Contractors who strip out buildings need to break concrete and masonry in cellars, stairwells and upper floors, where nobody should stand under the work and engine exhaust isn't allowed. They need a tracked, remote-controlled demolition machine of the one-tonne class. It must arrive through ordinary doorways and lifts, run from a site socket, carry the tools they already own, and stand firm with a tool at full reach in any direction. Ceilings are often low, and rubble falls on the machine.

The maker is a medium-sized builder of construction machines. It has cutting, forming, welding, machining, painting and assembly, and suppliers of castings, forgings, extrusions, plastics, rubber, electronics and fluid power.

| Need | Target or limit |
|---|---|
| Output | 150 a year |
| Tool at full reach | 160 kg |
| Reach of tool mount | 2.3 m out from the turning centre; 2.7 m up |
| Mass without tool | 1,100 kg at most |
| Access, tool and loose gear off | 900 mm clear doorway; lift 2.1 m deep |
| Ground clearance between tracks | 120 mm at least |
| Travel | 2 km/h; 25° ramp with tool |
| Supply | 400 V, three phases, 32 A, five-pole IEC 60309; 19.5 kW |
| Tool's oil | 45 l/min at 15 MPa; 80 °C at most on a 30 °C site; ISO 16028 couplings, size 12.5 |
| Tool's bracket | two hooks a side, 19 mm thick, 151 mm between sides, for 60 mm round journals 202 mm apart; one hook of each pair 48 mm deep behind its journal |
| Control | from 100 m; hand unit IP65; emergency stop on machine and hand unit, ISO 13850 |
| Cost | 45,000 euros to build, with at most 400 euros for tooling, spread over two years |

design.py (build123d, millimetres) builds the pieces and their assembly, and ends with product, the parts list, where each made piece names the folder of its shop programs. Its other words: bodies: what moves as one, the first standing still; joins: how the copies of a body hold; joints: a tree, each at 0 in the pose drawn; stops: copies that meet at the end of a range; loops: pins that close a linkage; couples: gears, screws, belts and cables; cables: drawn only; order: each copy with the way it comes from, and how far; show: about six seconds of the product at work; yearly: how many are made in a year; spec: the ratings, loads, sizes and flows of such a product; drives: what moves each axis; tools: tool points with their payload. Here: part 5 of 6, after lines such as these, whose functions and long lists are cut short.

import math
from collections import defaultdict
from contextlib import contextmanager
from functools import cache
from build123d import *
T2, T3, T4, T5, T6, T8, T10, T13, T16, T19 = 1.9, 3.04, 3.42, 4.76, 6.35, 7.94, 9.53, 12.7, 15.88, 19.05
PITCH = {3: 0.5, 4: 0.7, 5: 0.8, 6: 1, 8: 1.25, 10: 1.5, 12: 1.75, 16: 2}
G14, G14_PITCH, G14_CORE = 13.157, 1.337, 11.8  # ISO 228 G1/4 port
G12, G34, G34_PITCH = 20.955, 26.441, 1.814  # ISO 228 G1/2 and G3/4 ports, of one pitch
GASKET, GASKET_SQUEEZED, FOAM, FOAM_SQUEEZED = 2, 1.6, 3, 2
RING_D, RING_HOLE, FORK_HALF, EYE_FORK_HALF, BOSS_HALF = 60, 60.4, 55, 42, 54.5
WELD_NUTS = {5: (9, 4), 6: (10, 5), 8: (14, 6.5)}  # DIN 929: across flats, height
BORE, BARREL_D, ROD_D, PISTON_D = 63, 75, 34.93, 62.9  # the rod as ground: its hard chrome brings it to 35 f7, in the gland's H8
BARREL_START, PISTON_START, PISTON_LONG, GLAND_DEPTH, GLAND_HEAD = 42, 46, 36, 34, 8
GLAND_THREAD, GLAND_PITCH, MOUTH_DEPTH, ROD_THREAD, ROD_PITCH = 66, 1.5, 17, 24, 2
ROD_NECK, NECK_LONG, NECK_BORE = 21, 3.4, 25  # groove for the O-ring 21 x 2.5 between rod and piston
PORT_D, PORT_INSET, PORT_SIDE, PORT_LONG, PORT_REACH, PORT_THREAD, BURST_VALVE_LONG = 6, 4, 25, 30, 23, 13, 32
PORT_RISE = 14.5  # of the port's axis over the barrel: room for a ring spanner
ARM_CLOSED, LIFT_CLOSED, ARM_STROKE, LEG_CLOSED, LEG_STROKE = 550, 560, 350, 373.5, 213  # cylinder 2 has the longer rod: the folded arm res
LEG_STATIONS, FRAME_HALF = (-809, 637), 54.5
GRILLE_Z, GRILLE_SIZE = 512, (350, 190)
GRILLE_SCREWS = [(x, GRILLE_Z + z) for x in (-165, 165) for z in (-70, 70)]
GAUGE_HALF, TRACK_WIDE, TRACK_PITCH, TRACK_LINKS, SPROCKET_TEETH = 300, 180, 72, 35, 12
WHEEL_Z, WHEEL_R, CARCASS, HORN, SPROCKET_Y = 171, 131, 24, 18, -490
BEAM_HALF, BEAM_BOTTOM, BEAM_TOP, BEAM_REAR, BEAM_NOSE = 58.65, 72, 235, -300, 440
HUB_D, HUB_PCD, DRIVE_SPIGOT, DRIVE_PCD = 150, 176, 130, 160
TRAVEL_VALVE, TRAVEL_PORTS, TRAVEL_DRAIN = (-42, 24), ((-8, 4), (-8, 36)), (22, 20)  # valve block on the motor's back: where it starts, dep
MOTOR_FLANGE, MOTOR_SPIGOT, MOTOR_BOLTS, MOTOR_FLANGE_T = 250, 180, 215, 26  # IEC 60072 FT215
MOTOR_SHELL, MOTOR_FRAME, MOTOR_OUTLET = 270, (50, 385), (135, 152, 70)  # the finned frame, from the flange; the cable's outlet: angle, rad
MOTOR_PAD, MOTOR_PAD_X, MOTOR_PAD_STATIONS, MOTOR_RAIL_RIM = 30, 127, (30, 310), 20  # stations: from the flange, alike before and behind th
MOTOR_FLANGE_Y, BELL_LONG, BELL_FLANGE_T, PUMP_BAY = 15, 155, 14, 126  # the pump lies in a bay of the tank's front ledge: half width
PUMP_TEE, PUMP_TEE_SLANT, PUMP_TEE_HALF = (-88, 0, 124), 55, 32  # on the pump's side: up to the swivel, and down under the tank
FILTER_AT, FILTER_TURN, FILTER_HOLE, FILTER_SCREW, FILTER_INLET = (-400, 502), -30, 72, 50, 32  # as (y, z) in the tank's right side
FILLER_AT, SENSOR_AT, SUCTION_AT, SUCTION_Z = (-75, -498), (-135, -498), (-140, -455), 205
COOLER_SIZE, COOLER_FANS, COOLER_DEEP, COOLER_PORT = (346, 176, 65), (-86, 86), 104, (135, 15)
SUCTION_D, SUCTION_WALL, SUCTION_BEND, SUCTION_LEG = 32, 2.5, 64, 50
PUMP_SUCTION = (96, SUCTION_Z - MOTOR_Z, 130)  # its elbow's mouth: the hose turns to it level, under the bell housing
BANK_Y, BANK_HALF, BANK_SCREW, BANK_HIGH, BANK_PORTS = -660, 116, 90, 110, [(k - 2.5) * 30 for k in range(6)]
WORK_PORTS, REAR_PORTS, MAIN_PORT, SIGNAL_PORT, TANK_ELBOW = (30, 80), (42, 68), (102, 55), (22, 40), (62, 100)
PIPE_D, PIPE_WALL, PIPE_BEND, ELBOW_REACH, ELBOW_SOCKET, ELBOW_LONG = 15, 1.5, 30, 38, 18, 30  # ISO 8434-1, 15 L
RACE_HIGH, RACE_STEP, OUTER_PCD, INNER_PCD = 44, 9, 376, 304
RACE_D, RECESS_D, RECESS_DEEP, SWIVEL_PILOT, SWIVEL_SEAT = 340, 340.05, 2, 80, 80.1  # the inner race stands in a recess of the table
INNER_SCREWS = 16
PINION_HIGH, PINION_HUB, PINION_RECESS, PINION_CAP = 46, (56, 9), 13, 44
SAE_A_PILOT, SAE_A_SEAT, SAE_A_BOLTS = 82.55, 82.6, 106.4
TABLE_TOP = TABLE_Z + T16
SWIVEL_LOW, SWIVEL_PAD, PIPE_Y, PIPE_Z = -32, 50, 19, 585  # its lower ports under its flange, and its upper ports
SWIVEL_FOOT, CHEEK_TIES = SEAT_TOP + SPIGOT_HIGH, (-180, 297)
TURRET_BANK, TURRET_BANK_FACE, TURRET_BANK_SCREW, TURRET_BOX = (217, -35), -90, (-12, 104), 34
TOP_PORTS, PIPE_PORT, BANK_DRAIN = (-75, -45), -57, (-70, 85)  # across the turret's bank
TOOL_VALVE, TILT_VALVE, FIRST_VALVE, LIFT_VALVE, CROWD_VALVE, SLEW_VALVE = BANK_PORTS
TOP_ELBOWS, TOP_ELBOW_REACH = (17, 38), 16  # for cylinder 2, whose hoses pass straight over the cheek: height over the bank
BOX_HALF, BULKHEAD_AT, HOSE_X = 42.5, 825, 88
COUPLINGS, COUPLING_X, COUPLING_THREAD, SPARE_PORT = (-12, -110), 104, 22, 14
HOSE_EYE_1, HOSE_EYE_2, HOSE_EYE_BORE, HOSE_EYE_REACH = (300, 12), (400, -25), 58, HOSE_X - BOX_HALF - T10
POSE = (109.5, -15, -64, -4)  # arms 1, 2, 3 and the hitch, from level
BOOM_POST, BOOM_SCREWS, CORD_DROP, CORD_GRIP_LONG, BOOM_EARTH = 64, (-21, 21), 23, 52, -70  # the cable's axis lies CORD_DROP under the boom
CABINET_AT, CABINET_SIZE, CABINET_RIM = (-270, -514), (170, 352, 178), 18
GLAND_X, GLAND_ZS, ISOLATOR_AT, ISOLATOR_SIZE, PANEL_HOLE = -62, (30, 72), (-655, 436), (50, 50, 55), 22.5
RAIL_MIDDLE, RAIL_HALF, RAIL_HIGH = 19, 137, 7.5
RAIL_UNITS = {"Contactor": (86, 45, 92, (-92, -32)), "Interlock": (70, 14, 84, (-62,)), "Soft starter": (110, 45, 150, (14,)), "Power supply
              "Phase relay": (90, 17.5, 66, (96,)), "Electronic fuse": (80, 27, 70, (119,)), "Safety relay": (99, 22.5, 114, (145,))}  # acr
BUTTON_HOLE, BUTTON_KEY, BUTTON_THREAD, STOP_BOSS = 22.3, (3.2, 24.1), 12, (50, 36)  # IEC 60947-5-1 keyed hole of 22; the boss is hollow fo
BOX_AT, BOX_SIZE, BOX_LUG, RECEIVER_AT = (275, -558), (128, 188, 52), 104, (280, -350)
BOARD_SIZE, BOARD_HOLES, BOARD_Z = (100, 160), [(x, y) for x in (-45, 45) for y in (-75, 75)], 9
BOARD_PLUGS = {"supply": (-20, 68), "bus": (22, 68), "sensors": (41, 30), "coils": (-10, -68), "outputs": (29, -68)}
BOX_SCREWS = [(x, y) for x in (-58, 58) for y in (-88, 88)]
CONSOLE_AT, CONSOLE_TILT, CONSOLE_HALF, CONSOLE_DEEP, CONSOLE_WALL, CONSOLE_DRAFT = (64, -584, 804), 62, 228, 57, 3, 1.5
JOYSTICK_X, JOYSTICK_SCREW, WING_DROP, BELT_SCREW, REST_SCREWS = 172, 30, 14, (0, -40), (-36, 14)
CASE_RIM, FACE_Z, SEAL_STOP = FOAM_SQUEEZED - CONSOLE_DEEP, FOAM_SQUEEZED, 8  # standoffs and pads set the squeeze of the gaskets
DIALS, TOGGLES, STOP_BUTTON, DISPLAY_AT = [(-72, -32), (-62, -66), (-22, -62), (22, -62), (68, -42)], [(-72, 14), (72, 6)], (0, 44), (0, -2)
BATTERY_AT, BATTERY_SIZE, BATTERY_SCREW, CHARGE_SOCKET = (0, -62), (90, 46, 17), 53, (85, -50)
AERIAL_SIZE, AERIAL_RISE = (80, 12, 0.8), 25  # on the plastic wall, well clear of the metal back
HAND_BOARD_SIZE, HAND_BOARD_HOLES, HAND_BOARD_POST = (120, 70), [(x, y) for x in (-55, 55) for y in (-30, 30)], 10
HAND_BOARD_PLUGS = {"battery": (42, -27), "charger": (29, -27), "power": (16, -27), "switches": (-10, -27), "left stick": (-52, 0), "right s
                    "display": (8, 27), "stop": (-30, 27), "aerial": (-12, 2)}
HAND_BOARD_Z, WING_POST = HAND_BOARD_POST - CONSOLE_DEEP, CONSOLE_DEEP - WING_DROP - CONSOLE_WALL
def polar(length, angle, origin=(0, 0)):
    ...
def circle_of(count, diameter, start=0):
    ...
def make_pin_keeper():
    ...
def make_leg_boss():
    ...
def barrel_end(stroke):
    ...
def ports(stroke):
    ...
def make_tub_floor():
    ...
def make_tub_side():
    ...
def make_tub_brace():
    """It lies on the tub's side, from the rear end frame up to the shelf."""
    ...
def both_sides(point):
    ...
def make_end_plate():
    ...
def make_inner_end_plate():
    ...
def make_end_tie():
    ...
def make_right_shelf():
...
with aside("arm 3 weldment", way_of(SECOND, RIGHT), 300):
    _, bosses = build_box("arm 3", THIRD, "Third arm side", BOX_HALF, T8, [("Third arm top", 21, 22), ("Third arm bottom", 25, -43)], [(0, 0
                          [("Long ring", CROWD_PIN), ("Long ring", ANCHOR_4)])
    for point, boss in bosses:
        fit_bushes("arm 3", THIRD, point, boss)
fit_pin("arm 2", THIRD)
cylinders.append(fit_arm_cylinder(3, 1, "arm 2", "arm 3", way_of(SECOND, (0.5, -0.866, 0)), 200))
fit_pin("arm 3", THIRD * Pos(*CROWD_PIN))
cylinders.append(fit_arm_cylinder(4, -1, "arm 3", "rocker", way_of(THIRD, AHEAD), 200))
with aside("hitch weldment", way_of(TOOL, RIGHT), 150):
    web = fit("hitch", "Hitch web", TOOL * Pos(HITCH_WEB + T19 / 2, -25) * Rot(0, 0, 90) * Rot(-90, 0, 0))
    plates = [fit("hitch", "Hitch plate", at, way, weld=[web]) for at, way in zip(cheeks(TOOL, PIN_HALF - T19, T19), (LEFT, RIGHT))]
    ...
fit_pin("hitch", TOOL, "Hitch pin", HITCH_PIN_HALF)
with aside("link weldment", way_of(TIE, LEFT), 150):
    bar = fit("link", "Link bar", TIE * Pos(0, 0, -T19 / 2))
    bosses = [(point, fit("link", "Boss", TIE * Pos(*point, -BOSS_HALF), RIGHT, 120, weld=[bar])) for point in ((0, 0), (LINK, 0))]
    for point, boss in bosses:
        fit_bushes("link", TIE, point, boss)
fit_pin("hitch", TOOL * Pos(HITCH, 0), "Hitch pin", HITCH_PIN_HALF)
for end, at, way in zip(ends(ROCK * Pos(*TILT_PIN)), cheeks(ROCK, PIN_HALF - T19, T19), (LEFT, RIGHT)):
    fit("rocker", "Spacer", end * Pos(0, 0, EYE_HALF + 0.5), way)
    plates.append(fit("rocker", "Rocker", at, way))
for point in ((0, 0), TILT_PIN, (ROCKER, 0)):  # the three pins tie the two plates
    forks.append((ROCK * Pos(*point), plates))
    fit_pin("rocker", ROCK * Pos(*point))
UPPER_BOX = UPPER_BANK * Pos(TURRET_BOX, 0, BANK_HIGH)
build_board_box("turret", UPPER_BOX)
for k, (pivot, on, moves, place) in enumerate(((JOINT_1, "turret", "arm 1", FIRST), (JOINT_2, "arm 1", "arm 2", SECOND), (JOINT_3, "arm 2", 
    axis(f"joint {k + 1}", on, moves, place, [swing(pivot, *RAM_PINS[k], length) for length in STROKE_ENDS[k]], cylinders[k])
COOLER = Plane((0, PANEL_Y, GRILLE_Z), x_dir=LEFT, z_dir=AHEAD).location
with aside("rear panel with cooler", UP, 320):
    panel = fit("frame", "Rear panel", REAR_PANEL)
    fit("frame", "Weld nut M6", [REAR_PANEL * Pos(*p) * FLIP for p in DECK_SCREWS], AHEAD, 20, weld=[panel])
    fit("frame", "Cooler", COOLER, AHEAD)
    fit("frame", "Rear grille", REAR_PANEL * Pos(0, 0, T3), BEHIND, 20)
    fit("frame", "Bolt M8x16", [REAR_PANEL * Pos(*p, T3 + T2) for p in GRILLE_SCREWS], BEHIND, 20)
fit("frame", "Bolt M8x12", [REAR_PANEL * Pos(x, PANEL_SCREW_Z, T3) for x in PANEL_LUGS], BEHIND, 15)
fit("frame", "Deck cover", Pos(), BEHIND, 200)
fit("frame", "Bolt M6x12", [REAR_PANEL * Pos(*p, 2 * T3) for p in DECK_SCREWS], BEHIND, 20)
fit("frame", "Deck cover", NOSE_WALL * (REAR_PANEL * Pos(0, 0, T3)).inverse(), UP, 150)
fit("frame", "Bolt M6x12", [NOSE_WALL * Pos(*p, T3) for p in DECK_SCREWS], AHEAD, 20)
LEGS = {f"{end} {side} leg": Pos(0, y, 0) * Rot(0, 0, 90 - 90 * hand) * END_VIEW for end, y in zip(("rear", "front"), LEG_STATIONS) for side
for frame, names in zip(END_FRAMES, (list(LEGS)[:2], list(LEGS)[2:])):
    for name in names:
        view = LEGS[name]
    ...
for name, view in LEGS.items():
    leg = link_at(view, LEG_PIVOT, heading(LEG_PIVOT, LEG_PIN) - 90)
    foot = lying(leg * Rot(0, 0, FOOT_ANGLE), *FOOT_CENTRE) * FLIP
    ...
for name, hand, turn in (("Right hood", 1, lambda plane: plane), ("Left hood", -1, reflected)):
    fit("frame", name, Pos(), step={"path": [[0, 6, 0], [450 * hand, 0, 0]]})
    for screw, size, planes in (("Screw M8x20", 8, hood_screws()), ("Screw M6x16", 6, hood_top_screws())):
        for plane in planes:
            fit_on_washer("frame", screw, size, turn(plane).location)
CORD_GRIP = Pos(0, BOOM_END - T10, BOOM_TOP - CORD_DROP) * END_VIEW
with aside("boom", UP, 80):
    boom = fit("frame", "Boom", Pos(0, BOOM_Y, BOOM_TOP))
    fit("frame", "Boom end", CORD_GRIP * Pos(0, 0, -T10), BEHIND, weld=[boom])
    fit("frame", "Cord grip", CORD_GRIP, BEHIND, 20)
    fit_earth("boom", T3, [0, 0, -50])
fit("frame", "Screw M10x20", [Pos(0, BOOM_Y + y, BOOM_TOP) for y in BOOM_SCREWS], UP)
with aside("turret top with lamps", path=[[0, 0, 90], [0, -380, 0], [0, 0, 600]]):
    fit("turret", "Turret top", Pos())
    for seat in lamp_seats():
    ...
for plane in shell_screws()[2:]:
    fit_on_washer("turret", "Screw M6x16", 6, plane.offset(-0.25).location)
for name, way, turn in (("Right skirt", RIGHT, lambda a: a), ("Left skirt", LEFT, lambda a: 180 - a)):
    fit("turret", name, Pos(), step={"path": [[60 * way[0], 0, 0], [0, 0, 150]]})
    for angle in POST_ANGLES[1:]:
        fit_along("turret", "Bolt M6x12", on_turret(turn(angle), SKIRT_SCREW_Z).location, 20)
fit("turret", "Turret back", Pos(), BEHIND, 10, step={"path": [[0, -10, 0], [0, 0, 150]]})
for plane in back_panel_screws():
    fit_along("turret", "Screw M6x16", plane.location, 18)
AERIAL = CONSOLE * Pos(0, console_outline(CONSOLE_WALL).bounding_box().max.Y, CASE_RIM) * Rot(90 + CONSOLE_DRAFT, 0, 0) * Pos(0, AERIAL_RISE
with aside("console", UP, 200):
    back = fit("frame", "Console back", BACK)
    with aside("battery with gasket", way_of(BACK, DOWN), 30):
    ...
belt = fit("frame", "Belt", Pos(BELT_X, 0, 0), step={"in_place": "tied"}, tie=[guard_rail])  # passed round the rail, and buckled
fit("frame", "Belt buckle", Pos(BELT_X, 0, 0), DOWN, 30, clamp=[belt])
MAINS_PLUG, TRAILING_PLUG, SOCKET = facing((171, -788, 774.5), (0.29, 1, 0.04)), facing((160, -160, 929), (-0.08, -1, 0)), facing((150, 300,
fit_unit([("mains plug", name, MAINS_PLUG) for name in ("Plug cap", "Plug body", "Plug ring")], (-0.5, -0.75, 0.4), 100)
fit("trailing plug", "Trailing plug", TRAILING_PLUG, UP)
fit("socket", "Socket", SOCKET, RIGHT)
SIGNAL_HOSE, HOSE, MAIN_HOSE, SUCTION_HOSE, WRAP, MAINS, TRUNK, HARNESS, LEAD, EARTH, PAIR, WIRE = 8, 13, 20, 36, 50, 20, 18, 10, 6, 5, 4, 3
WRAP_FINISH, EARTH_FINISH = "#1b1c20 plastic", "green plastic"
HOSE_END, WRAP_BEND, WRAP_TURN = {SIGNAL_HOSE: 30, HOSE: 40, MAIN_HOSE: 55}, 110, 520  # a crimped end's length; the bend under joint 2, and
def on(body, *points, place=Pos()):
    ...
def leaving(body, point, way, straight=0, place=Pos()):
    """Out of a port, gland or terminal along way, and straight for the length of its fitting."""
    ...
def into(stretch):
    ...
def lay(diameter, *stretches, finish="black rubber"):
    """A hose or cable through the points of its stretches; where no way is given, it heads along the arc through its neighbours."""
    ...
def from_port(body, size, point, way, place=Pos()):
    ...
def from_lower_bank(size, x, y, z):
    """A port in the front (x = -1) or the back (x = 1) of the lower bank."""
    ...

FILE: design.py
def from_turret_bank(size, valve, line):
    if valve == LIFT_VALVE:
        return from_port("turret", size, (TOP_PORTS[line] - TOP_ELBOW_REACH, valve, BANK_HIGH + TOP_ELBOWS[line]), LEFT, UPPER_BANK)
    return from_port("turret", size, (TOP_PORTS[line], valve, BANK_HIGH + 6), UP, UPPER_BANK)


def from_signal_port(hand):
    """A banjo lies on each end of the lower bank, and looks forward and up."""
    return from_port("frame", SIGNAL_HOSE, (SIGNAL_PORT[0], hand * (BANK_HALF + 6 + SIGNAL_HOSE / 2), SIGNAL_PORT[1]), (-1, 0, 1), LOWER_BANK)


def from_swivel(body, radius, angle, z, straight=0):
    return leaving(body, (*polar(radius, angle), z), (*polar(1, angle), 0), straight)


def to_cylinder(name, stroke, line, flank=1, clip=40):
    """Into the burst valve at the base, which on the arm has a swivel elbow; or along the barrel and into the valve at the gland."""
    x, (near, far) = BARREL_D / 2 + PORT_RISE, [z + 2 - PORT_REACH - BURST_VALVE_LONG for z in ports(stroke)]
    if line == 0:
        return into(from_port(name + " barrel", HOSE, (x, 0, near), DOWN, rams[name])) if stroke == LEG_STROKE else on(name + " barrel", (x, 0, near), place=rams[name])
    beside = leaving(name + " barrel", (x - 4, 22 * flank, near + clip), UP, far - near - clip - 130, rams[name])
    return beside + into(from_port(name + " barrel", HOSE, (x, 0, far), DOWN, rams[name]))


def in_tub(*points):
    return on("frame", *points)


def in_turret(*points):
    return on("turret", *points)


SWIVEL_Z = SWIVEL_FOOT + SWIVEL_LOW
SWIVEL_FEED, SWIVEL_RETURN = (from_port("frame", MAIN_HOSE, (ELBOW_LONG, 0, ELBOW_REACH), RIGHT, SWIVEL_AT * port) for port in stem_ports())
TEE_DOWN, TEE_UP = (from_port("frame", MAIN_HOSE, (0, 0, PUMP_TEE_HALF), UP, end) for end in ends(PUMP * pump_tee()))
SUCTION_END, SUCTION_TURN = leaving("frame", PUMP_SUCTION, DOWN, 40, PUMP), (PUMP_SUCTION[0] - SUCTION_AT[0]) / 2
lay(SUCTION_HOSE, leaving("frame", (SUCTION_AT[0], SUCTION_AT[1] + SUCTION_BEND + SUCTION_LEG, SUCTION_Z), AHEAD, 30),
    *(leaving("frame", (*polar(SUCTION_TURN, a), 0), (*polar(1, a - 90), 0), 0, Pos(SUCTION_END[-1][1]) * Pos(-SUCTION_TURN, 0)) for a in range(180, 0, -20)), into(SUCTION_END))
lay(MAIN_HOSE, TEE_DOWN, in_tub((-88, -341, 210), (-88, -375, 192), (-88, -420, 184), (-93, -481, 191)), into(from_lower_bank(MAIN_HOSE, -1, -MAIN_PORT[0], MAIN_PORT[1])))
lay(MAIN_HOSE, TEE_UP, in_tub((-87, -194, 408), (-84, -166, 434), (-80, -129, 451)), into(SWIVEL_FEED))
lay(MAIN_HOSE, SWIVEL_RETURN, in_tub((95, -146, 338), (124, -215, 261), (135, -306, 199), (107, -422, 182), (100, -479, 189)), into(from_lower_bank(MAIN_HOSE, -1, *MAIN_PORT)))
lay(MAIN_HOSE, from_port("frame", MAIN_HOSE, (TANK_ELBOW[0], 11 - MAIN_PORT[0], TANK_ELBOW[1] + 5), (0, 8, 1), LOWER_BANK), in_tub((62, -724, 265), (90, -716, 276), (123, -698, 308)),
    into(from_port("frame", MAIN_HOSE, (-COOLER_PORT[0], -COOLER_SIZE[1] / 2 - 8, COOLER_PORT[1]), BEHIND, COOLER)))
lay(MAIN_HOSE, from_port("frame", MAIN_HOSE, (COOLER_PORT[0] - 15, COOLER_SIZE[1] / 2 + 15, COOLER_PORT[1]), LEFT, COOLER), in_tub((89, -655, 618), (154, -608, 608), (192, -551, 586)),
    into(from_port("frame", MAIN_HOSE, (-46, 0, FILTER_INLET), LEFT, FILTER)))
lay(HOSE, from_port("frame", HOSE, (42, 0, 58), RIGHT, PUMP), in_tub((135, -215, 291), (153, -247, 268), (150, -299, 249), (144, -344, 250)),
    into(from_port("frame", HOSE, (0, 0, 0), DOWN, DRAIN_PORTS[0])))
lay(SIGNAL_HOSE, from_port("frame", SIGNAL_HOSE, (35, 85, 100), RIGHT, PUMP), in_tub((135, -241, 359), (159, -255, 309), (163, -286, 259), (157, -342, 221), (137, -499, 237), (130, -562, 246)),
    into(from_signal_port(1)))
lay(SIGNAL_HOSE, from_swivel("frame", SWIVEL_PILOT / 2, 135, SWIVEL_Z, HOSE_END[SIGNAL_HOSE]), in_tub((-101, 68, 452), (-146, 43, 434), (-161, -58, 392), (-157, -193, 311), (-159, -302, 248), (-158, -497, 250), (-135, -598, 242)),
    into(from_signal_port(-1)))

# Travel motors
TRAVEL_WAYS = {-1: ([(-71, -507, 175)], [(-73, -502, 213)], [(-77, -486, 234), (-64, -458, 254)]), 1: ([(53, -537, 176), (83, -508, 175)], [(59, -527, 222), (81, -508, 216)], [(77, -476, 223), (55, -461, 245)])}
for hand, drain in zip((1, -1), DRAIN_PORTS[1:]):
    valve = Plane((hand * (GAUGE_HALF - BEAM_HALF + TRAVEL_VALVE[0] - TRAVEL_VALVE[1]), SPROCKET_Y, WHEEL_Z), x_dir=(0, hand, 0), z_dir=(hand, 0, 0)).location
    for line in (0, 1):
        lay(HOSE, from_lower_bank(HOSE, -1, hand * BANK_PORTS[4], WORK_PORTS[line]), in_tub(*TRAVEL_WAYS[hand][line]), into(from_port("frame", HOSE, TRAVEL_PORTS[line], DOWN, valve)))
    lay(SIGNAL_HOSE, from_port("frame", SIGNAL_HOSE, TRAVEL_DRAIN, DOWN, valve), in_tub(*TRAVEL_WAYS[hand][2]), into(from_port("frame", SIGNAL_HOSE, (0, 0, 0), DOWN, drain)))

# Each leg's hoses enter its end frame on the far side and sag across it, which gives the 110 that the swing of the barrel takes
FRONT_WAYS = {-1: ([(21, -407, 171), (38, -228, 159), (66, -20, 155), (70, 290, 155), (75, 410, 157), (93, 490, 168)],
                   [(20, -469, 217), (35, -349, 187), (56, -222, 165), (82, -20, 156), (85, 320, 155), (91, 395, 156), (106, 455, 165), (107, 514, 193)]),
              1: ([(-21, -407, 171), (-38, -228, 159), (-66, -20, 155), (-70, 290, 155), (-75, 410, 157), (-93, 490, 168)],
                  [(-20, -469, 217), (-35, -349, 187), (-56, -222, 165), (-82, -20, 156), (-85, 320, 155), (-91, 395, 156), (-106, 455, 165), (-107, 514, 193)])}  # on the floor, between the motor's belly and its mounts
LEG_LOOPS = {-1: ([(79, 4, 185), (53, -13, 179), (3, -22, 172), (-106, -32, 194)], [(74, -6, 212), (23, -30, 207), (-37, -32, 202), (-131, -10, 215), (-173, 20, 278)]),
             1: ([(-79, -2, 178), (-49, -23, 162), (17, -30, 156), (119, -20, 199)], [(-85, 4, 205), (-34, -28, 187), (50, -29, 182), (123, -5, 215), (165, 16, 283)])}  # across, toward the tub, up
for name, hand, end in zip(LEGS, (-1, 1, -1, 1), (0, 0, 1, 1)):
    toward = 1 - 2 * end
    for line in (0, 1):
        feed = from_lower_bank(HOSE, 1, -hand * MAIN_PORT[0], REAR_PORTS[line])
        if end:
            x, y, z = feed[-1][1]
            feed = from_lower_bank(HOSE, -1, -hand * BANK_PORTS[3], WORK_PORTS[line]) + in_tub(*FRONT_WAYS[hand][line]) + leaving("frame", (x, sum(LEG_STATIONS) - y, z), AHEAD)
        sag = in_tub(*((x, LEG_STATIONS[end] + toward * y, z) for x, y, z in LEG_LOOPS[hand][line]))
        lay(HOSE, feed, sag, to_cylinder(name + " cylinder", LEG_STROKE, line, -hand * toward))

# Turret and arm
lay(SIGNAL_HOSE, from_swivel("turret", 45, 180, PIPE_Z, HOSE_END[SIGNAL_HOSE]), in_turret((-135, -30, 583), (-147, -124, 580), (-66, -214, 581), (58, -252, 595), (158, -271, 617), (215, -245, 614)),
    into(from_port("turret", SIGNAL_HOSE, (SIGNAL_PORT[0], -BANK_HALF - 6, SIGNAL_PORT[1]), BEHIND, UPPER_BANK)))
SLEW_WAYS = ([(133, 3, 787), (127, -127, 794), (103, -201, 745), (5, -244, 678), (-100, -214, 647), (-179, -148, 643)],
             [(170, 6, 785), (138, -101, 813), (76, -212, 769), (-9, -260, 721), (-104, -240, 701), (-176, -174, 692)])
FIRST_WAYS = ([(129, -86, 778), (90, -172, 782), (26, -234, 719), (-83, -242, 668), (-175, -164, 670), (-142, -53, 684), (-72, -41, 678)],
              [(164, -85, 787), (148, -201, 811), (18, -273, 725), (-106, -246, 688), (-161, -163, 677), (-130, -87, 673), (-72, -69, 685), (-43, -76, 704)])
LIFT_WAYS = ([(-34, -2, 651), (-42, 5, 636), (-47, 54, 576), (-29, 145, 578), (-15, 173, 591)],
             [(28, -31, 675), (-27, 9, 641), (-44, 56, 607), (-24, 109, 569), (-4, 154, 567), (11, 185, 589)])
for line in (0, 1):
    lay(HOSE, from_turret_bank(HOSE, SLEW_VALVE, line), in_turret(*SLEW_WAYS[line]), into(from_port("turret", HOSE, (48, -32, 100 + 30 * line), BEHIND, SLEW_MOTOR)))
    lay(HOSE, from_turret_bank(HOSE, FIRST_VALVE, line), in_turret(*FIRST_WAYS[line]), to_cylinder("cylinder 1", ARM_STROKE, line, 1, 100))
    lay(HOSE, from_turret_bank(HOSE, LIFT_VALVE, line), in_turret(*LIFT_WAYS[line]), to_cylinder("cylinder 2", ARM_STROKE, line))
lay(SIGNAL_HOSE, from_port("turret", SIGNAL_HOSE, (48, -32, 72), BEHIND, SLEW_MOTOR), in_turret((-176, -138, 627), (-97, -201, 627), (19, -244, 630), (107, -243, 637)),
    into(from_port("turret", SIGNAL_HOSE, (BANK_DRAIN[0], -BANK_HALF - 6, BANK_DRAIN[1]), BEHIND, UPPER_BANK)))


def along_arm(hand, shift=(0, 0)):
    """The wrapped run beside arm 1, under joint 2, and through the eye on arm 2; shift places one hose in it."""
    first, second = hand * (HOSE_X + shift[1]), hand * (HOSE_X + FORK_HALF + T8 - BOX_HALF - T10 + shift[1])
    run, turn = leaving("arm 1", (150, HOSE_EYE_1[1] + shift[0], first), RIGHT, HOSE_EYE_1[0] - 150, FIRST), POSE[0] - POSE[1]
    for k, (out, slant) in enumerate(((0, 0), (5, 0.12), (15, 0.12), (22, 0.05))):
        point = polar(WRAP_BEND + shift[0], 90 - k * turn / 3, (WRAP_TURN, HOSE_EYE_1[1] - WRAP_BEND))
        run += leaving("arm 1" if k < 3 else "arm 2", (*point, first + hand * out), (*polar(1, -k * turn / 3), hand * slant), 0, FIRST)
    return run + on("arm 2", (HOSE_EYE_2[0] - 100, HOSE_EYE_2[1] + 17 + shift[0], second + 11 * hand), (HOSE_EYE_2[0], HOSE_EYE_2[1] + shift[0], second), place=SECOND)


def lay_seam(stations, pitch=30):
    """The raised edge of the spiral wrap, along stations on one body."""
    path = Edge.make_spline([point for _, point, _ in stations])
    count = round(6 * path.length / pitch)
    frames = [Plane(path @ (k / count), x_dir=(path % (k / count)).cross(Vector(RIGHT)), z_dir=path % (k / count)) for k in range(count + 1)]
    lay(4, [(stations[0][0], frame.from_local_coords(polar(WRAP / 2 - 0.5, 60 * k)), None) for k, frame in enumerate(frames)], finish=WRAP_FINISH)


for hand in (-1, 1):
    lay(WRAP, along_arm(hand), finish=WRAP_FINISH)
    lay_seam(along_arm(hand)[:5])
    lay_seam(along_arm(hand)[5:])
# The arm's hoses slide in their eyes. Each lies in a free bight in the turret, which gives the 290 that the stretched arm takes
BIGHTS = {(-1, CROWD_VALVE): [(138, -94, 845), (85, -236, 801), (17, -323, 740), (-97, -336, 716), (-176, -247, 720), (-187, -126, 698), (-176, -25, 643), (-132, 66, 657)],
          (-1, TILT_VALVE): [(145, -130, 831), (81, -267, 863), (-3, -353, 812), (-109, -353, 762), (-183, -277, 725), (-198, -166, 685), (-157, -54, 633), (-106, 41, 651)],
          (-1, TOOL_VALVE): [(138, -191, 850), (121, -253, 867), (-11, -359, 829), (-142, -315, 775), (-224, -195, 697), (-220, -107, 624), (-175, -18, 600), (-118, 56, 654)],
          (1, CROWD_VALVE): [(179, -56, 830), (164, -191, 839), (137, -247, 745), (119, -201, 652), (109, -97, 611), (100, 2, 622), (88, 71, 678)],
          (1, TILT_VALVE): [(197, -125, 827), (158, -245, 849), (119, -288, 739), (104, -222, 647), (95, -114, 607), (87, -9, 621), (80, 57, 679)],
          (1, TOOL_VALVE): [(194, -163, 831), (209, -276, 844), (163, -362, 747), (121, -333, 665), (105, -155, 598), (114, -48, 581), (110, 10, 599), (107, 66, 667)]}
CROWD_WAYS = ([(280, -32, 100), (357, -49, 55), (410, -37, 18)], [(320, -51, 80), (373, -59, 15), (409, -51, -14)])
TILT_WAYS = ([(1021, -90, 104), (1055, -44, 101), (1074, 4, 92), (1101, 44, 71), (1142, 62, 42), (1186, 52, 17)],
             [(1025, -88, 103), (1058, -45, 100), (1078, -1, 92), (1102, 35, 77), (1139, 57, 54), (1190, 52, 30)])
for line, hand in enumerate((-1, 1)):
    x = COUPLING_X * hand
    on_arm = lambda points: on("arm 2", *((u, v, hand * w) for u, v, w in points), place=SECOND)
    tails = [on_arm(CROWD_WAYS[line]) + to_cylinder("cylinder 3", ARM_STROKE, line, -1, 70),
             *(on_arm([(600, (v - 30) / 2, COUPLING_X)]) + into(from_port("arm 2", size, (BULKHEAD_AT + T10 - 45, v, x), LEFT, SECOND)) for v, size in zip(COUPLINGS[::-1], (HOSE, MAIN_HOSE)))]
    for valve, size, tail, shift in zip((CROWD_VALVE, TILT_VALVE, TOOL_VALVE), (HOSE, HOSE, MAIN_HOSE), tails, circle_of(3, 24, 180)):
        lay(size, from_turret_bank(size, valve, line), in_turret(*BIGHTS[hand, valve]), along_arm(hand, shift)[:6 if valve == CROWD_VALVE else 8], tail)
    lay(HOSE, from_port("arm 2", HOSE, (BULKHEAD_AT + T10 + 92, COUPLINGS[1], x), RIGHT, SECOND), on_arm(TILT_WAYS[line]), to_cylinder("cylinder 4", ARM_STROKE, line, -1))

# Mains and harnesses
lay(MAINS, leaving("mains plug", (0, 0, 50), DOWN, 68, MAINS_PLUG), on("frame", (150, -874, 768), (94, -955, 733), (37, -953, 693)), leaving("frame", (0, 0, CORD_GRIP_LONG), DOWN, 160, CORD_GRIP),
    in_tub((-1, -650, 662), (-13, -609, 640), (-53, -576, 586), (-105, -573, 549)), into(leaving("frame", (0, 0, -20), UP, 42, SUPPLY)))


def terminal(name, hand, shift=0, copy=0):
    """Up from the left or right shoulder of a unit on the rail."""
    across, _, high, stations = RAIL_UNITS[name]
    return leaving("frame", (3 * hand * across / 8, stations[copy] + shift, T3 + RAIL_HIGH + 0.7 * high), UP, 0, CABINET)


def in_cabinet(*points):
    return on("frame", *points, place=CABINET)


def wire(diameter, start, end, *way, finish="black rubber"):
    lay(diameter, start, in_cabinet(*way), into(end), finish=finish)


def from_earth(name):
    return leaving("frame", (23, 0, 3.5), RIGHT, 0, EARTHS[name])


# In the cabinet: mains, 24 V, the stop circuit, and earth
SHEATH = leaving("frame", (0, 0, -20), DOWN, 0, SUPPLY)
TRUNK_SHEATH, MOTOR_SHEATH = (leaving("frame", (GLAND_X, CABINET_SIZE[1] / 2 - 30, z), BEHIND, 0, CABINET) for z in GLAND_ZS)
ISOLATOR_IN, ISOLATOR_OUT, ISOLATOR_TAP = (leaving("frame", point, way, 0, ISOLATOR) for point, way in (((25, -14, -20), RIGHT), ((25, -2, -44), RIGHT), ((0, 0, -T3 - ISOLATOR_SIZE[2]), DOWN)))
wire(HARNESS, SHEATH, ISOLATOR_IN, (9, -63, 154), (-33, -96, 153), (-62, -136, 126))
wire(HARNESS, ISOLATOR_OUT, terminal("Contactor", -1, 14), (-41, -124, 104), (-37, -94, 104))
wire(LEAD, terminal("Contactor", -1, -10), terminal("Contactor", -1, 6, 1), (-25, -65, 117))
wire(LEAD, terminal("Contactor", 1, -16), terminal("Contactor", 1, -19, 1), (31, -80, 104))
wire(HARNESS, terminal("Contactor", 1, -14, 1), terminal("Soft starter", 1, 16), (32, -43, 137), (34, -23, 155), (39, 17, 148))
wire(HARNESS, terminal("Soft starter", -1, -10), MOTOR_SHEATH, (-61, 40, 161), (-75, 82, 136), (-70, 104, 95))
wire(PAIR, ISOLATOR_TAP, terminal("Power supply", 1, -10), (46, -135, 45), (68, -89, 49), (73, 5, 93), (59, 39, 114))
wire(WIRE, terminal("Power supply", 1, 4), terminal("Phase relay", 1), (39, 80, 108), (34, 100, 95))
wire(PAIR, terminal("Power supply", -1, 8), terminal("Electronic fuse", -1, -6), (-31, 109, 111))
wire(WIRE, terminal("Electronic fuse", 1, -4), terminal("Safety relay", 1), (30, 112, 95), (34, 130, 109))
wire(WIRE, terminal("Safety relay", -1, -8), terminal("Phase relay", -1, 5), (-37, 104, 105))
wire(PAIR, terminal("Phase relay", -1, -3), terminal("Interlock", -1), (-61, 94, 86), (-68, 45, 76), (-70, -16, 70), (-43, -52, 91))
wire(WIRE, terminal("Interlock", 1, -3), terminal("Contactor", 1, 0), (28, -76, 89))
wire(WIRE, terminal("Interlock", 1, 3), terminal("Contactor", 1, -4, 1), (50, -84, 127))
wire(WIRE, terminal("Contactor", 1, -8), terminal("Contactor", 1, 6, 1), (47, -88, 95), (51, -40, 96))
wire(WIRE, terminal("Contactor", 1, 19, 1), terminal("Safety relay", 1, 7), (54, -13, 95), (73, 26, 71), (71, 117, 86), (55, 146, 108))
wire(PAIR, terminal("Soft starter", -1, 14), TRUNK_SHEATH, (-72, 49, 137), (-78, 59, 103), (-66, 89, 33))
wire(LEAD, terminal("Electronic fuse", -1, 6), TRUNK_SHEATH, (-40, 108, 86), (-58, 89, 79), (-71, 97, 37))
wire(LEAD, terminal("Safety relay", -1, 6), TRUNK_SHEATH, (-53, 137, 117), (-76, 110, 100), (-72, 102, 57), (-69, 118, 33))
for shift in (-3, 3):
    wire(WIRE, leaving("frame", (0, shift, -30), DOWN, 0, CABINET_STOP), terminal("Safety relay", -1, shift - 1), (-44, 130 + shift, 128))
wire(EARTH, from_earth("tray"), SHEATH, (-22, -131, 131), (-2, -74, 136), finish=EARTH_FINISH)
wire(EARTH, from_earth("tray"), from_earth("lid"), (-30, -146, 150), (-49, -112, 173), (-45, -75, 181), (-20, -57, 166), (-3, -69, 145), (23, -153, 140), finish=EARTH_FINISH)  # long enough to stand the lid beside the cabinet
wire(EARTH, from_earth("tray"), MOTOR_SHEATH, (-38, -150, 131), (-68, -106, 113), (-73, 17, 83), (-68, 100, 70), finish=EARTH_FINISH)
wire(EARTH, from_earth("tray"), TRUNK_SHEATH, (-37, -156, 127), (-75, -104, 86), (-70, -30, 34), (-66, 100, 26), finish=EARTH_FINISH)
THROUGH_TRUNK_GLAND, THROUGH_MOTOR_GLAND = (leaving("frame", (GLAND_X, CABINET_SIZE[1] / 2 - 30, z), AHEAD, 50, CABINET) for z in GLAND_ZS)
TRUNK_END = leaving("frame", (70, -282, 440), RIGHT)
lay(TRUNK, THROUGH_MOTOR_GLAND, in_tub((-298, -252, 453), (-249, -233, 440), (-173, -234, 421), (-135, -221, 410), (-97, -175, 395)),
    into(leaving("frame", (*polar(MOTOR_OUTLET[1], MOTOR_OUTLET[0]), -MOTOR_OUTLET[2]), UP, 70, MOTOR)))
lay(TRUNK, THROUGH_TRUNK_GLAND, on("frame", (-292, -253, 418), (-167, -266, 415), (-53, -294, 438)), TRUNK_END)
lay(EARTH, THROUGH_TRUNK_GLAND, on("frame", (-318, -280, 406), (-288, -246, 399), (-292, -225, 398)), into(from_earth("chassis")), finish=EARTH_FINISH)
lay(EARTH, from_earth("chassis"), in_tub((-282, -228, 397), (-222, -282, 420), (-172, -363, 474), (-178, -496, 518), (-120, -579, 594), (-30, -639, 621), (-11, -648, 673)),
    into(from_earth("boom")), finish=EARTH_FINISH)


def from_box(body, box, plug, hole, shift=0, rise=0):
    """From a plug on the valve board, rising, and out through a grommet."""
    start, grommet = Vector(*BOARD_PLUGS[plug], BOARD_Z + 1.6), Vector(hole[0] + shift, hole[1] * BOX_SIZE[1] / 2, 30 + rise)
    way = grommet - start
    return leaving(body, start, way + Vector(0, 0, 0.15 * way.length), 0, box) + leaving(body, grommet, (0.7 * way.X, way.Y, 0.7 * way.Z), 0, box)


def along_coils(body, bank, hand):
    """The harness between the two rows of coils, which has a plug for each"""
    return leaving(body, (74, 90 * hand, 55), (0, -hand, 0), 125, bank) + on(body, (72, -75 * hand, 66.5), place=bank)


lay(HARNESS, TRUNK_END, on("frame", (173, -278, 424), (215, -307, 411), (221, -401, 423)), into(from_box("frame", LOWER_BOX, "supply", (-30, 1))))
lay(LEAD, TRUNK_END, on("frame", (172, -262, 417), (230, -268, 416)), into(leaving("frame", (-25, 52, 25), AHEAD, 0, RECEIVER)))
lay(HARNESS, TRUNK_END, in_tub((130, -246, 442), (144, -149, 450), (96, -58, 460)), into(from_swivel("frame", SWIVEL_PILOT / 2, -36, SWIVEL_Z + 5)))
lay(LEAD, from_box("frame", LOWER_BOX, "bus", (30, 1), 5), into(leaving("frame", (32, -52, 35), BEHIND, 0, RECEIVER)))
lay(LEAD, from_box("frame", LOWER_BOX, "bus", (30, 1), -4), in_tub((287, -421, 439), (251, -373, 448), (204, -309, 437), (170, -248, 426), (140, -177, 431), (102, -73, 445)), into(from_swivel("frame", SWIVEL_PILOT / 2, -33, SWIVEL_Z - 6)))
lay(HARNESS, from_box("frame", LOWER_BOX, "coils", (-30, -1)), in_tub((210, -677, 431), (174, -679, 417), (151, -675, 374), (161, -707, 283), (149, -724, 229)), along_coils("frame", LOWER_BANK, 1))
FAN_WAYS = ([(243, -665, 474), (203, -617, 493), (165, -573, 501), (114, -560, 508)], [(316, -695, 469), (266, -652, 517), (167, -592, 526), (27, -555, 519), (-56, -556, 514)])
for x, shift, way in zip(COOLER_FANS, (-6, 0), FAN_WAYS):
    lay(LEAD, from_box("frame", LOWER_BOX, "outputs", (30, -1), shift), in_tub(*way), into(leaving("frame", (x, 0, COOLER_DEEP), UP, 0, COOLER)))
lay(LEAD, from_box("frame", LOWER_BOX, "sensors", (30, -1), 6), in_tub((327, -695, 474), (259, -656, 524), (131, -578, 556), (-53, -546, 566), (-149, -551, 580), (-178, -552, 622), (-159, -520, 648)),
    into(leaving("frame", (*SENSOR_AT, 26), UP, 0, TANK_LID)))
lay(LEAD, from_box("frame", LOWER_BOX, "sensors", (30, -1), 0, 8), in_tub((222, -689, 444), (195, -686, 420), (156, -688, 396), (131, -715, 352), (113, -743, 291)), into(leaving("frame", (40, MAIN_PORT[0], 95), RIGHT, 0, LOWER_BANK)))
lay(HARNESS, from_swivel("turret", 30, 20, 613), in_turret((66, 37, 612), (90, 71, 613), (126, 115, 645), (180, 115, 694)), into(from_box("turret", UPPER_BOX, "supply", (-30, 1))))
lay(LEAD, from_swivel("turret", 30, -5, 613), in_turret((76, 22, 615), (109, 67, 625), (160, 113, 653), (215, 123, 683), (263, 104, 703)), into(from_box("turret", UPPER_BOX, "bus", (30, 1))))
lay(HARNESS, from_box("turret", UPPER_BOX, "coils", (-30, -1)), in_turret((221, -173, 711), (253, -204, 704), (290, -203, 670), (298, -175, 630)), along_coils("turret", UPPER_BANK, -1))
lay(LEAD, from_box("turret", UPPER_BOX, "sensors", (30, -1)), in_turret((272, -176, 686), (255, -182, 654)), into(leaving("turret", (30, -BANK_HALF, 80), BEHIND, 0, UPPER_BANK)))
LAMP_WAYS = ([(259, 133, 705), (215, 194, 719)], [(241, 91, 734), (208, 27, 767), (169, -90, 763), (115, -169, 715), (-34, -202, 684), (-104, -77, 710), (-149, 89, 726)])
for seat, shift, way in zip(lamp_seats(), (7, -7), LAMP_WAYS):
    lay(LEAD, from_box("turret", UPPER_BOX, "outputs", (30, 1), shift), in_turret(*way), into(leaving("turret", (0, 0, 0), DOWN, 10, seat)))
FACE_TOP = FACE_Z + T5
CONSOLE_LEADS = [("battery", (36, -55, BATTERY_SIZE[2] - CONSOLE_DEEP - T3 - FOAM_SQUEEZED), (-1, 1)), ("charger", (*CHARGE_SOCKET, -46), (-1, 1)), ("power", (*TOGGLES[1], FACE_TOP - 16), (-1, 1)),
                 ("left stick", (18 - JOYSTICK_X, 0, -42), (-7, 7)), ("right stick", (JOYSTICK_X - 18, 0, -42), (-7, 7)), ("display", (*DISPLAY_AT, FACE_TOP - 12), (-3, 3)),
                 *(("stop", (STOP_BUTTON[0] + 3.5 * pin, STOP_BUTTON[1], FACE_TOP - 30), (pin - 1, pin + 1)) for pin in (-2, 2)),
                 *(("switches", (*p, FACE_TOP - 20), (-7, 2 * k - 5)) for k, p in enumerate(DIALS)), ("switches", (*TOGGLES[0], FACE_TOP - 16), (5, 7))]  # plug, terminals, and where its two pins lie along it
for plug, terminals, pins in CONSOLE_LEADS:
    along = Vector(AHEAD if "stick" in plug else RIGHT)
    for side, pin in zip((-3, 3), pins):
        start, end = Vector(terminals) + side * along, Vector(*HAND_BOARD_PLUGS[plug], HAND_BOARD_Z + 1.6) + pin * along
        lay(1.2, on("frame", start, (*tuple((start + 2 * end) / 3)[:2], -30), end, place=CONSOLE))
lay(1.2, on("frame", (0, 0, AERIAL_SIZE[2]), place=AERIAL), on("frame", (-20, 60, -34), (-14, 20, -36), (*HAND_BOARD_PLUGS["aerial"], HAND_BOARD_Z + 1.6), place=CONSOLE))

# The trailing cable: seven turns between an inner and an outer one, then two loose ones
INNER_TURN = [(0, 70, 1322), (118, 85, 1298), (150, 100, 1170), (150, 20, 1030), (70, -215, 955), (-60, -225, 945), (-170, -170, 950), (-140, -110, 1070), (-118, 20, 1298)]
OUTER_TURN = [(0, 215, 1286), (135, 225, 1262), (195, 250, 1125), (215, 170, 975), (130, -200, 975), (-60, -315, 915), (-195, -255, 935), (-185, -130, 1085), (-140, 130, 1272)]
LOOSE_TURNS = [(0, 120, 1325), (130, 115, 1302), (185, 90, 1170), (232, -70, 1030), (225, -230, 905), (195, -375, 862), (80, -428, 850), (-140, -365, 866), (-245, -200, 896), (-205, -90, 1060), (-130, 90, 1292),
               (0, 190, 1308), (120, 200, 1298), (220, 236, 1175), (300, 215, 1005), (340, 185, 845), (340, 40, 830), (280, -40, 880), (205, -55, 915)]
turns = [tuple(a + (b - a) * ((k * (2 + n % 2)) % 7) / 6 for a, b in zip(inner, outer)) for k in range(7) for n, (inner, outer) in enumerate(zip(INNER_TURN, OUTER_TURN))]
lay(MAINS, leaving("socket", (0, 0, 50), DOWN, 68, SOCKET), on("arm 2", (0, 0, -50), place=SOCKET), on("arm 1", *turns[3:], *LOOSE_TURNS), on("turret", (0, 0, -50), place=TRAILING_PLUG),
    into(leaving("trailing plug", (0, 0, 50), DOWN, 68, TRAILING_PLUG)))

# ---------------------------------------------------------------- pieces: material and finish, or what is bought

YELLOW, GREY, BLACK, ZINC = "#f5b400 paint", "#3a3f46 paint", "#17181a paint", "zinc steel"
PLATE, SHEET, ALLOY = "structural steel S355", "mild steel S235", "alloy steel 42CrMo4"

MADE = [
    (PLATE, GREY, ["Tub floor", "Tub side", "Tank bar", "Inner end plate", "End tie", "End plate", "Leg boss", "Pin keeper", "Track stub", "Stub rib", "Tub brace", "Motor brace", "Track inner plate", "Track top",
                   "Track bulkhead", "Track outer plate", "Seat rail", "Panel lug", "Floor hatch", "Hood bow", "Ring seat", "Yoke back", "Yoke arm", "Turret table", "Turret cheek", "Cheek tie", "Cover post"]),
    (SHEET, GREY, ["Left shelf", "Right shelf", "Nose wall", "Rear panel", "Deck cover", "End cover", "Hatch", "Tank floor", "Tank back", "Tank front", "Tank side", "Filter side", "Filter boss", "Tank baffle", "Tank lid", "Tank cover",
                   "Drain boss", "Suction pipe", "Boom post", "Hood seat", "Screw pad", "Cabinet tray", "Cabinet front", "Cabinet side", "Cabinet rim", "Cabinet lid", "Stop boss", "Stop plate"]),
    (SHEET, ZINC, ["Rear grille", "End grille", "Pin cap", "Pinion cap", "Spacer", "Swivel fork"]),
    (PLATE, ZINC, ["Hitch wedge", "Feed pipe", "Return pipe"]),
    (PLATE, YELLOW, ["First arm side", "First arm web", "Second arm side", "Second arm top", "Second arm bottom", "Third arm side", "Third arm top", "Third arm bottom", "Boss",
                     "Short ring", "Long ring", "Hose eye", "Bulkhead", "Coupling shield", "Rocker", "Link bar", "Hitch web", "Hitch plate", "Wedge guide", "Wedge cheek",
                     "Leg side", "Leg doubler", "Leg back", "Foot plate"]),
    (SHEET, YELLOW, ["Leg guard", "Guard fin", "Right skirt", "Left skirt", "Turret back"]),
    (PLATE, BLACK, ["Arm barrel", "Leg barrel", "Cylinder base", "Eye", "Port block", "Guard lug", "Guard pad"]),
    (SHEET, BLACK, ["Rod guard", "Barrel shield", "Boom", "Boom end", "Lamp guard"]),
    (ALLOY, "chrome", ["Arm rod", "Lift rod", "Leg rod"]),
    (ALLOY, "steel", ["Pin", "Hitch pin", "Anchor pin", "Idler axle", "Roller axle", "Pinion"]),
    ("steel C45", "blackened steel", ["Cone sleeve"]),
    ("stainless steel 304", "stainless steel", ["Wheel spacer", "Console rail", "Belt bracket"]),
    ("steel C45", BLACK, ["Idler hub", "Roller"]),
    ("wear steel 450 HB", BLACK, ["Sprocket", "Idler disc"]),
    ("cast iron", "blackened steel", ["Piston", "Gland"]),
    ("phosphor bronze", "bronze", ["Arm bush"]),
    ("rubber NR", "#45474a rubber", ["Foot pad"]),
    ("rubber NBR", "black rubber", ["Tank gasket", "Cabinet gasket"]),
    ("foam", "black rubber", ["Back gasket", "Face gasket", "Battery gasket"]),
    ("ASA", YELLOW, ["Right hood", "Left hood", "Turret top"]),
    ("ABS", "#34373c plastic", ["Console case"]),
    ("aluminium 5052-H32", GREY, ["Console back", "Console rest"]),
    ("aluminium 5052-H32", YELLOW, ["Console face"]),
    ("FR4", "green", ["Valve board", "Console board"]),
    (PLATE, GREY, ["Front tank bar", "Motor rail"]),
]


def thread(size, start, end, male=False, pitch=None):
    return {"male": male, "d": size, "pitch": pitch or PITCH[size], "from": list(start), "to": list(end)}


def taps(size, points, top, depth):
    return [thread(size, (*p, top), (*p, top - depth)) for p in points]


def stem(size, pitch, length):
    return [thread(size, (0, 0, 0), (0, 0, -length), True, pitch)]


def port_threads(mouths):
    return [thread(G12, spot(mouth, 0, 0, 0), spot(mouth, 0, 0, -14), False, G34_PITCH) for mouth in mouths]


def bought(name, material, finish, grams, threads=()):
    return {"bought": name, "material": material, "finish": finish, "grams": grams, **({"threads": list(threads)} if threads else {})}


TRAVEL_MOTOR = "orbital wheel motor 400 cm3 21 MPa with face seal, case drain, spring-applied brake, and a flanged block with two counterbalance valves and the brake's shuttle"
SLEW_DRIVE = "orbital motor 160 cm3 21 MPa, SAE A, with case drain, spring-applied brake, and a flanged block with two counterbalance valves, crossover relief and the brake's shuttle"
SLEW_RING, SWIVEL = "sealed four-point ball slewing ring 430 x 266 x 53, 84 teeth module 5", "three-passage hydraulic swivel 21 MPa with slip ring 6 x 10 A"
PLUG = "plug IEC 60309, five poles, 400 V 32 A, IP67"
BANK = "load-sensing proportional valve bank, 6 sections, 12 coils 24 V 0.7 A, with main relief, port reliefs 21 MPa, pressure sensor, "
pieces = {name: {"folder": name.lower().replace(" ", "_"), "material": material, "finish": finish} for material, finish, names in MADE for name in names}
pieces |= {
    "Track": bought("rubber track 180 x 72 x 35 with steel cords and inserts", "rubber NR", "black rubber", 29000),
    "Travel motor": bought(TRAVEL_MOTOR, "cast iron", BLACK, 15800, taps(10, circle_of(6, DRIVE_PCD), 0, -14)),
    "Travel hub": bought(TRAVEL_MOTOR, "cast iron", "#6f7c8c paint", 8500, taps(10, circle_of(8, HUB_PCD), BEAM_HALF - T19 / 2, 17.9)),
    "Bearing inner ring": {"bought": "BEARING 6205"},
    "Bearing outer ring": {"bought": "BEARING 6205"},
    "Tensioner": bought("grease track tensioner, ram 40, stroke 50", "steel C45", BLACK, 2800),
    "Motor": bought("induction motor IEC 160L B14 (FT215), two poles, 400 V 18.5 kW S1, with fan and PTC, its detachable feet left off, and a cable outlet in place of the terminal box", "aluminium A380", "#4d6378 paint", 90000,
                    taps(12, circle_of(4, MOTOR_BOLTS, 45), 0, MOTOR_FLANGE_T) + [thread(10, spot(seat, 0, 0, 0), spot(seat, 0, 0, -24)) for seat in motor_seats()]),
    "Motor pad": bought("bonded rubber bobbin mount 50 x 30 with steel ends, M10 stud and M10 socket", "rubber NR", "black rubber", 135,
                        taps(10, [(0, 0)], 0, -11) + [thread(10, (0, 0, MOTOR_PAD), (0, 0, MOTOR_PAD + 30), True)]),
    "Jaw coupling": bought("jaw coupling size 42 with keyed clamp hubs, 42 and 19.05", "steel C45", "steel", 3600),
    "Bell housing": bought("bell housing 250 x 155, spigot 180 and bolt circle 215 to SAE A", "aluminium A356", "aluminium", 3100, taps(10, both_sides((SAE_A_BOLTS / 2, 0)), BELL_LONG, 20)),
    "Pump": bought("load-sensing axial piston pump 19 cm3, 54 l/min at 18 MPa, SAE A", "cast iron", BLACK, 13000),
    "Valve bank": bought(BANK + "two motor spools, and counterbalance valves on four cylinder sections", "cast iron", "blackened steel", 17000, taps(10, [(0, -BANK_SCREW), (0, BANK_SCREW)], 0, -20)),
    "Turret bank": bought(BANK + "a motor spool, a tool section, and counterbalance valves on four cylinder sections", "cast iron", "blackened steel", 21000,
                          taps(6, [(TURRET_BOX, -BOX_LUG), (TURRET_BOX, BOX_LUG)], BANK_HIGH, 14) + port_threads(bank_pipe_ports())),
    "Port elbow": bought("stud G1/2 with swivel-nut elbow and cutting ring for 15 pipe, ISO 8434-1, 31.5 MPa", "steel C45", ZINC, 190, stem(G12, G34_PITCH, 12)),
    "Return filter": bought("return filter 10 um, 90 l/min, for a tank's side, with flange seal and a shut-off valve for changing its element", "aluminium A380", "aluminium", 1300),
    "Filler": bought("filler breather G3/4 with dipstick", "PA6-GF30", "black plastic", 80, stem(G34, G34_PITCH, 12)),
    "Drain plug": bought("magnetic drain plug G1/2 with bonded seal", "steel C45", ZINC, 65, stem(G12, G34_PITCH, 12)),
    "Oil sensor": bought("oil level and temperature sensor M20, 24 V", "brass C360", "brass", 150, stem(20, 1.5, 12)),
    "Cooler": bought("oil cooler 346 x 176 x 65, 170 W/K, with bypass valve, plenum and two fans 24 V 80 W", "aluminium 3003-H14", BLACK, 8000, taps(8, [(x, z - GRILLE_Z) for x, z in GRILLE_SCREWS], 0, -16)),
    "Outer race": bought(SLEW_RING, ALLOY, "blackened steel", 15400),
    "Inner race": bought(SLEW_RING, ALLOY, "blackened steel", 11900, taps(12, circle_of(INNER_SCREWS, INNER_PCD, 180 / INNER_SCREWS), RACE_STEP + RACE_HIGH, 28)),
    "Slew motor": bought(SLEW_DRIVE, "cast iron", BLACK, 8400),
    "Slew shaft": bought(SLEW_DRIVE, ALLOY, "steel", 730, taps(8, [(0, 0)], PINION_Z + PINION_RECESS + 1 - TABLE_TOP, -18)),
    "Swivel stem": bought(SWIVEL, "steel C45", ZINC, 3800, port_threads(stem_ports())),
    "Swivel body": bought(SWIVEL, "steel C45", ZINC, 3900, port_threads(body_ports())),
    "Burst valve": bought("hose-burst valve G1/4, 35 MPa", "steel C45", ZINC, 60, [thread(G14, (0, 0, 0), (0, 0, 10), True, G14_PITCH)]),
    "Rod seal": bought("polyurethane rod seal 35 x 43 x 6", "TPU", "blue plastic", 3),
    "Wiper": bought("wiper seal 35 x 41 x 4, 8 high over its lip", "rubber NBR", "black rubber", 2),
    "Pivot seal": bought("dust seal 35 x 42 x 4 with steel case", "rubber NBR", "black rubber", 4),
    "Wheel seal": bought("shaft seal 32 x 52 x 5 with dust lip", "rubber NBR", "black rubber", 12),
    "Piston seal": bought("double-acting piston seal 63 x 53 x 8 with guide rings", "rubber NBR", "black rubber", 8),
    "Gland O ring": {"bought": "ORING 58x3", "material": "rubber NBR"},
    "Backup ring": bought("back-up ring 58 x 63 x 1.4, endless, polyurethane 95 Shore A", "TPU", "blue plastic", 1),
    "Rod O ring": {"bought": "ORING 21x2.5", "material": "rubber NBR"},
    "Grease bolt": bought("hollow bolt M16 x 30, grade 8.8, with grease nipple DIN 3405", "steel C45", ZINC, 79, stem(16, 2, 30)),
    "Wedge spring": bought("stack of eight disc springs DIN 2093 A 20 in series, 12.4 free, 1.5 kN", "spring steel", "blackened steel", 16),
    "Safety pin": bought("clevis pin ISO 2341 B 12 x 210", "steel C45", ZINC, 195),
    "Safety clip": bought("spring cotter clip DIN 11024, wire 3, for a pin of 12", "spring steel", ZINC, 8) | {"flexible": True},
    "Hose grommet": bought("rubber grommet, bore 53, for a hole of 58", "rubber NBR", "black rubber", 8),
    "Window grommet": bought("oval rubber grommet for a hole of 70 x 34", "rubber NBR", "black rubber", 8),
    "Tool coupling": bought("flat-face bulkhead coupling ISO 16028, size 12.5, M22 x 1.5", "steel C45", ZINC, 500, stem(COUPLING_THREAD, 1.5, 14)),
    "DIN rail": bought("top-hat rail EN 60715 35 x 7.5", "steel DC01", ZINC, 110),
    "Isolator": bought("three-pole isolator switch 400 V 40 A for a 22 mm hole", "PA6-GF30 V0", "grey plastic", 200, [thread(22, (0, 0, 0), (0, 0, 12), False, 1)]),
    "Isolator handle": bought("lockable handle for the isolator, M22, IP65", "PA6", "red plastic", 45, stem(22, 1, 12)),
    "Contactor": bought("three-pole contactor 400 V 38 A, coil 24 V 5 W, with mirror contact", "PA6-GF30 V0", "grey plastic", 420),
    "Interlock": bought("mechanical and electrical interlock for two reversing contactors, two break contacts", "PA6-GF30 V0", "grey plastic", 50),
    "Phase relay": bought("phase-sequence relay 400 V with input fuses, one contact for each sense", "PA6-GF30 V0", "grey plastic", 90),
    "Soft starter": bought("soft starter, thyristor motor controller 400 V 38 A with bypass, overload trip set to 32 A, PTC input, 24 V run input and 4-20 mA current output", "PA6-GF30 V0", "grey plastic", 750),
    "Power supply": bought("power supply 400 V to 24 V 20 A with input fuses", "aluminium 5052-H32", "aluminium", 1100),
    "Electronic fuse": bought("electronic fuse 24 V, three channels of 12, 8 and 2 A", "PA6-GF30 V0", "grey plastic", 110),
    "Safety relay": bought("two-channel emergency stop relay 24 V with monitored reset input, three contacts 8 A", "PA6-GF30 V0", "yellow plastic", 190),
    "Earth terminal": bought("crimp ring terminal M6 for 6 mm2", "copper", "copper", 2),
    "Stop button": bought("emergency stop button M22 with key and seal, IP67, two break contacts, for panels of 1 to 6", "PA6", "red plastic", 45, [thread(22, (0, 0, -2), (0, 0, -BUTTON_THREAD), True, 1)]),
    "Button nut": bought("lock nut M22 x 1 of the stop button", "PA6", "black plastic", 2, [thread(22, (0, 0, 0), (0, 0, 4.5), False, 1)]),
    "Cabinet gland": bought("cable gland M25", "PA6", "black plastic", 20, stem(25, 1.5, 8)),
    "Gland nut": bought("lock nut for a cable gland M25", "brass C360", "brass", 10, [thread(25, (0, 0, 0), (0, 0, 4.5), False, 1.5)]),
    "Supply gland": bought("cable gland M32", "PA6", "black plastic", 30, stem(32, 1.5, 8)),
    "Supply nut": bought("lock nut for a cable gland M32", "brass C360", "brass", 14, [thread(32, (0, 0, 0), (0, 0, 4.5), False, 1.5)]),
    "Board box": bought("die-cast enclosure 188 x 128 x 56, IP67, with grommets", "aluminium A380", "aluminium", 460, taps(4, BOX_SCREWS, BOX_SIZE[2], 12) + taps(3, BOARD_HOLES, BOARD_Z, 7)),
    "Box lid": bought("gasketed lid for the die-cast enclosure", "aluminium A380", "aluminium", 250),
    "Receiver": bought("radio receiver 868 MHz, 24 V 3 W, with aerial, CAN, a monitored stop relay, and relays for reset and run", "PA6-GF30", "black plastic", 450),
    "Lamp": bought("LED work lamp 24 V 18 W", "PC", "white plastic", 160),
    "Joystick": bought("two-axis Hall joystick 3.3 V, two opposed outputs of 10 to 90 % for each axis, two push buttons, boot and flange seal, IP67", "PA6", "black rubber", 180),
    "Dial": bought("six-way rotary switch M10 with resistor ladder 10 k, knob and panel seal, IP67", "PA6", "black plastic", 20, stem(10, 0.75, 6)),
    "Toggle": bought("sealed toggle switch M6", "brass C360", "chrome", 8, stem(6, 0.75, 6)),
    "Display": bought("LCD module 60 x 24, 3.3 V", "PC", "grey plastic", 25),
    "Battery": bought("NiMH battery pack 7.2 V 1.5 Ah with thermal fuse and mounting flange", "ABS", "black plastic", 160),
    "Charge socket": bought("DC socket M8 with sealing cap, for a 150 mA NiMH charger", "brass C360", "black plastic", 6, stem(8, 0.75, 5)),
    "Aerial": bought("self-adhesive dipole aerial 868 MHz, 80 x 12, with U.FL lead", "FR4", "black plastic", 2),
    "Wing screw": bought("wing screw M8 for the belt", "PA6", "black plastic", 25, stem(8, 1.25, 16)),
    "Standoff M3": bought("hex standoff M3 x 10", "brass C360", "brass", 2, taps(3, [(0, 0)], HAND_BOARD_POST, HAND_BOARD_POST)),
    "Standoff M4": bought("hex standoff M4 x 54", "brass C360", "brass", 14, taps(4, [(0, 0)], CONSOLE_DEEP - CONSOLE_WALL, CONSOLE_DEEP - CONSOLE_WALL)),
    "Wing standoff": bought("hex standoff M4 x 40", "brass C360", "brass", 10, taps(4, [(0, 0)], WING_POST, WING_POST)),
    "Cord grip": bought("cable gland M32 with bell mouth, and a saddle clamp with two screws on a rubber insert for 18 to 23", "brass C360", "nickel", 190, stem(32, 1.5, 9)),
    "Belt": bought("carrying strap, webbing 50 x 1.6, 1.6 m long", "fabric", "#2b2c30 fabric", 110) | {"flexible": True},
    "Belt buckle": bought("cam buckle, a clip for 50 webbing", "acetal (POM)", "black plastic", 30),
    "Plug cap": bought(PLUG, "PA6", "white plastic", 70),
    "Plug body": bought(PLUG, "PA6", "red plastic", 190),
    "Plug ring": bought(PLUG, "PA6", "white plastic", 40),
    "Trailing plug": bought("plug IEC 60309, five poles, 400 V 32 A, IP44", "PA6", "red plastic", 260),
    "Socket": bought("coupler IEC 60309, five poles, 400 V 32 A, IP44", "PA6", "#e0506a plastic", 320),
}
STANDARDS = {"Bolt": "ISO4017", "Screw": "ISO7380", "Cap screw": "ISO4762", "Countersunk screw": "ISO10642", "Tapping screw": "TAPPING", "Lock nut": "ISO7040", "Washer": "ISO7089"}
pieces |= {name: {"bought": f"{STANDARDS[kind]} {size}", "finish": ZINC} for name in places for kind, _, size in [name.rpartition(" ")] if kind in STANDARDS and name not in pieces}
for name in ("Bolt M12x25", "Bolt M12x35"):  # short bolts that carry the rollers and idlers by friction
    pieces[name]["bought"] += " with thread lock patch"
pieces |= {f"Weld nut M{size}": bought(f"weld nut DIN 929 M{size}", SHEET, "steel", round(size ** 3 / 90), taps(size, [(0, 0)], high, high)) for size, (_, high) in WELD_NUTS.items()}

# Threads between made pieces
for kind, stroke in (("Arm", ARM_STROKE), ("Leg", LEG_STROKE)):
    pieces[kind + " barrel"]["threads"] = [thread(GLAND_THREAD, (0, 0, barrel_end(stroke)), (0, 0, barrel_end(stroke) - 14), False, GLAND_PITCH)]
for kind in RAM_LENGTHS:
    pieces[kind + " rod"]["threads"] = [thread(ROD_THREAD, (0, 0, PISTON_START + 1), (0, 0, PISTON_START + PISTON_LONG - NECK_LONG), True, ROD_PITCH)]
pieces["Gland"]["threads"] = [thread(GLAND_THREAD, (0, 0, 20), (0, 0, GLAND_DEPTH - 3.15), True, GLAND_PITCH)]
pieces["Piston"]["threads"] = [thread(ROD_THREAD, (0, 0, 0), (0, 0, PISTON_LONG - NECK_LONG), False, ROD_PITCH)]
LEG_ON_FLOOR = 192.8


def work(*strokes):
    return {f"cylinder {k + 1}": stroke for k, stroke in enumerate(strokes)}


def copies(name, piece):
    return [place * piece for place in places[name]]


if __name__ == "__main__":
    assembly = Compound(children=[
        *copies("Tub floor", make_tub_floor()),  # Tub floor
        *copies("Tub side", make_tub_side()),  # Tub side
        *copies("Tank bar", make_tank_bar()),  # Tank bar
        *copies("Front tank bar", make_front_tank_bar()),  # Front tank bar
        *copies("Inner end plate", make_inner_end_plate()),  # Inner end plate
        *copies("End tie", make_end_tie()),  # End tie
        *copies("End plate", make_end_plate()),  # End plate
        *copies("Leg boss", make_leg_boss()),  # Leg boss
        *copies("Pin keeper", make_pin_keeper()),  # Pin keeper
        *copies("Track stub", make_track_stub()),  # Track stub
        *copies("Stub rib", make_stub_rib()),  # Stub rib
        *copies("Tub brace", make_tub_brace()),  # Tub brace
        *copies("Motor brace", make_motor_brace()),  # Motor brace
        *copies("Track inner plate", make_track_inner_plate()),  # Track inner plate
        *copies("Track top", make_track_top()),  # Track top
        *copies("Track bulkhead", make_track_bulkhead()),  # Track bulkhead
        *copies("Track outer plate", make_track_outer_plate()),  # Track outer plate
        *copies("Seat rail", make_seat_rail()),  # Seat rail
        *copies("Left shelf", make_left_shelf()),  # Left shelf
        *copies("Right shelf", make_right_shelf()),  # Right shelf
        *copies("Weld nut M6", make_weld_nut(6)),  # Weld nut M6
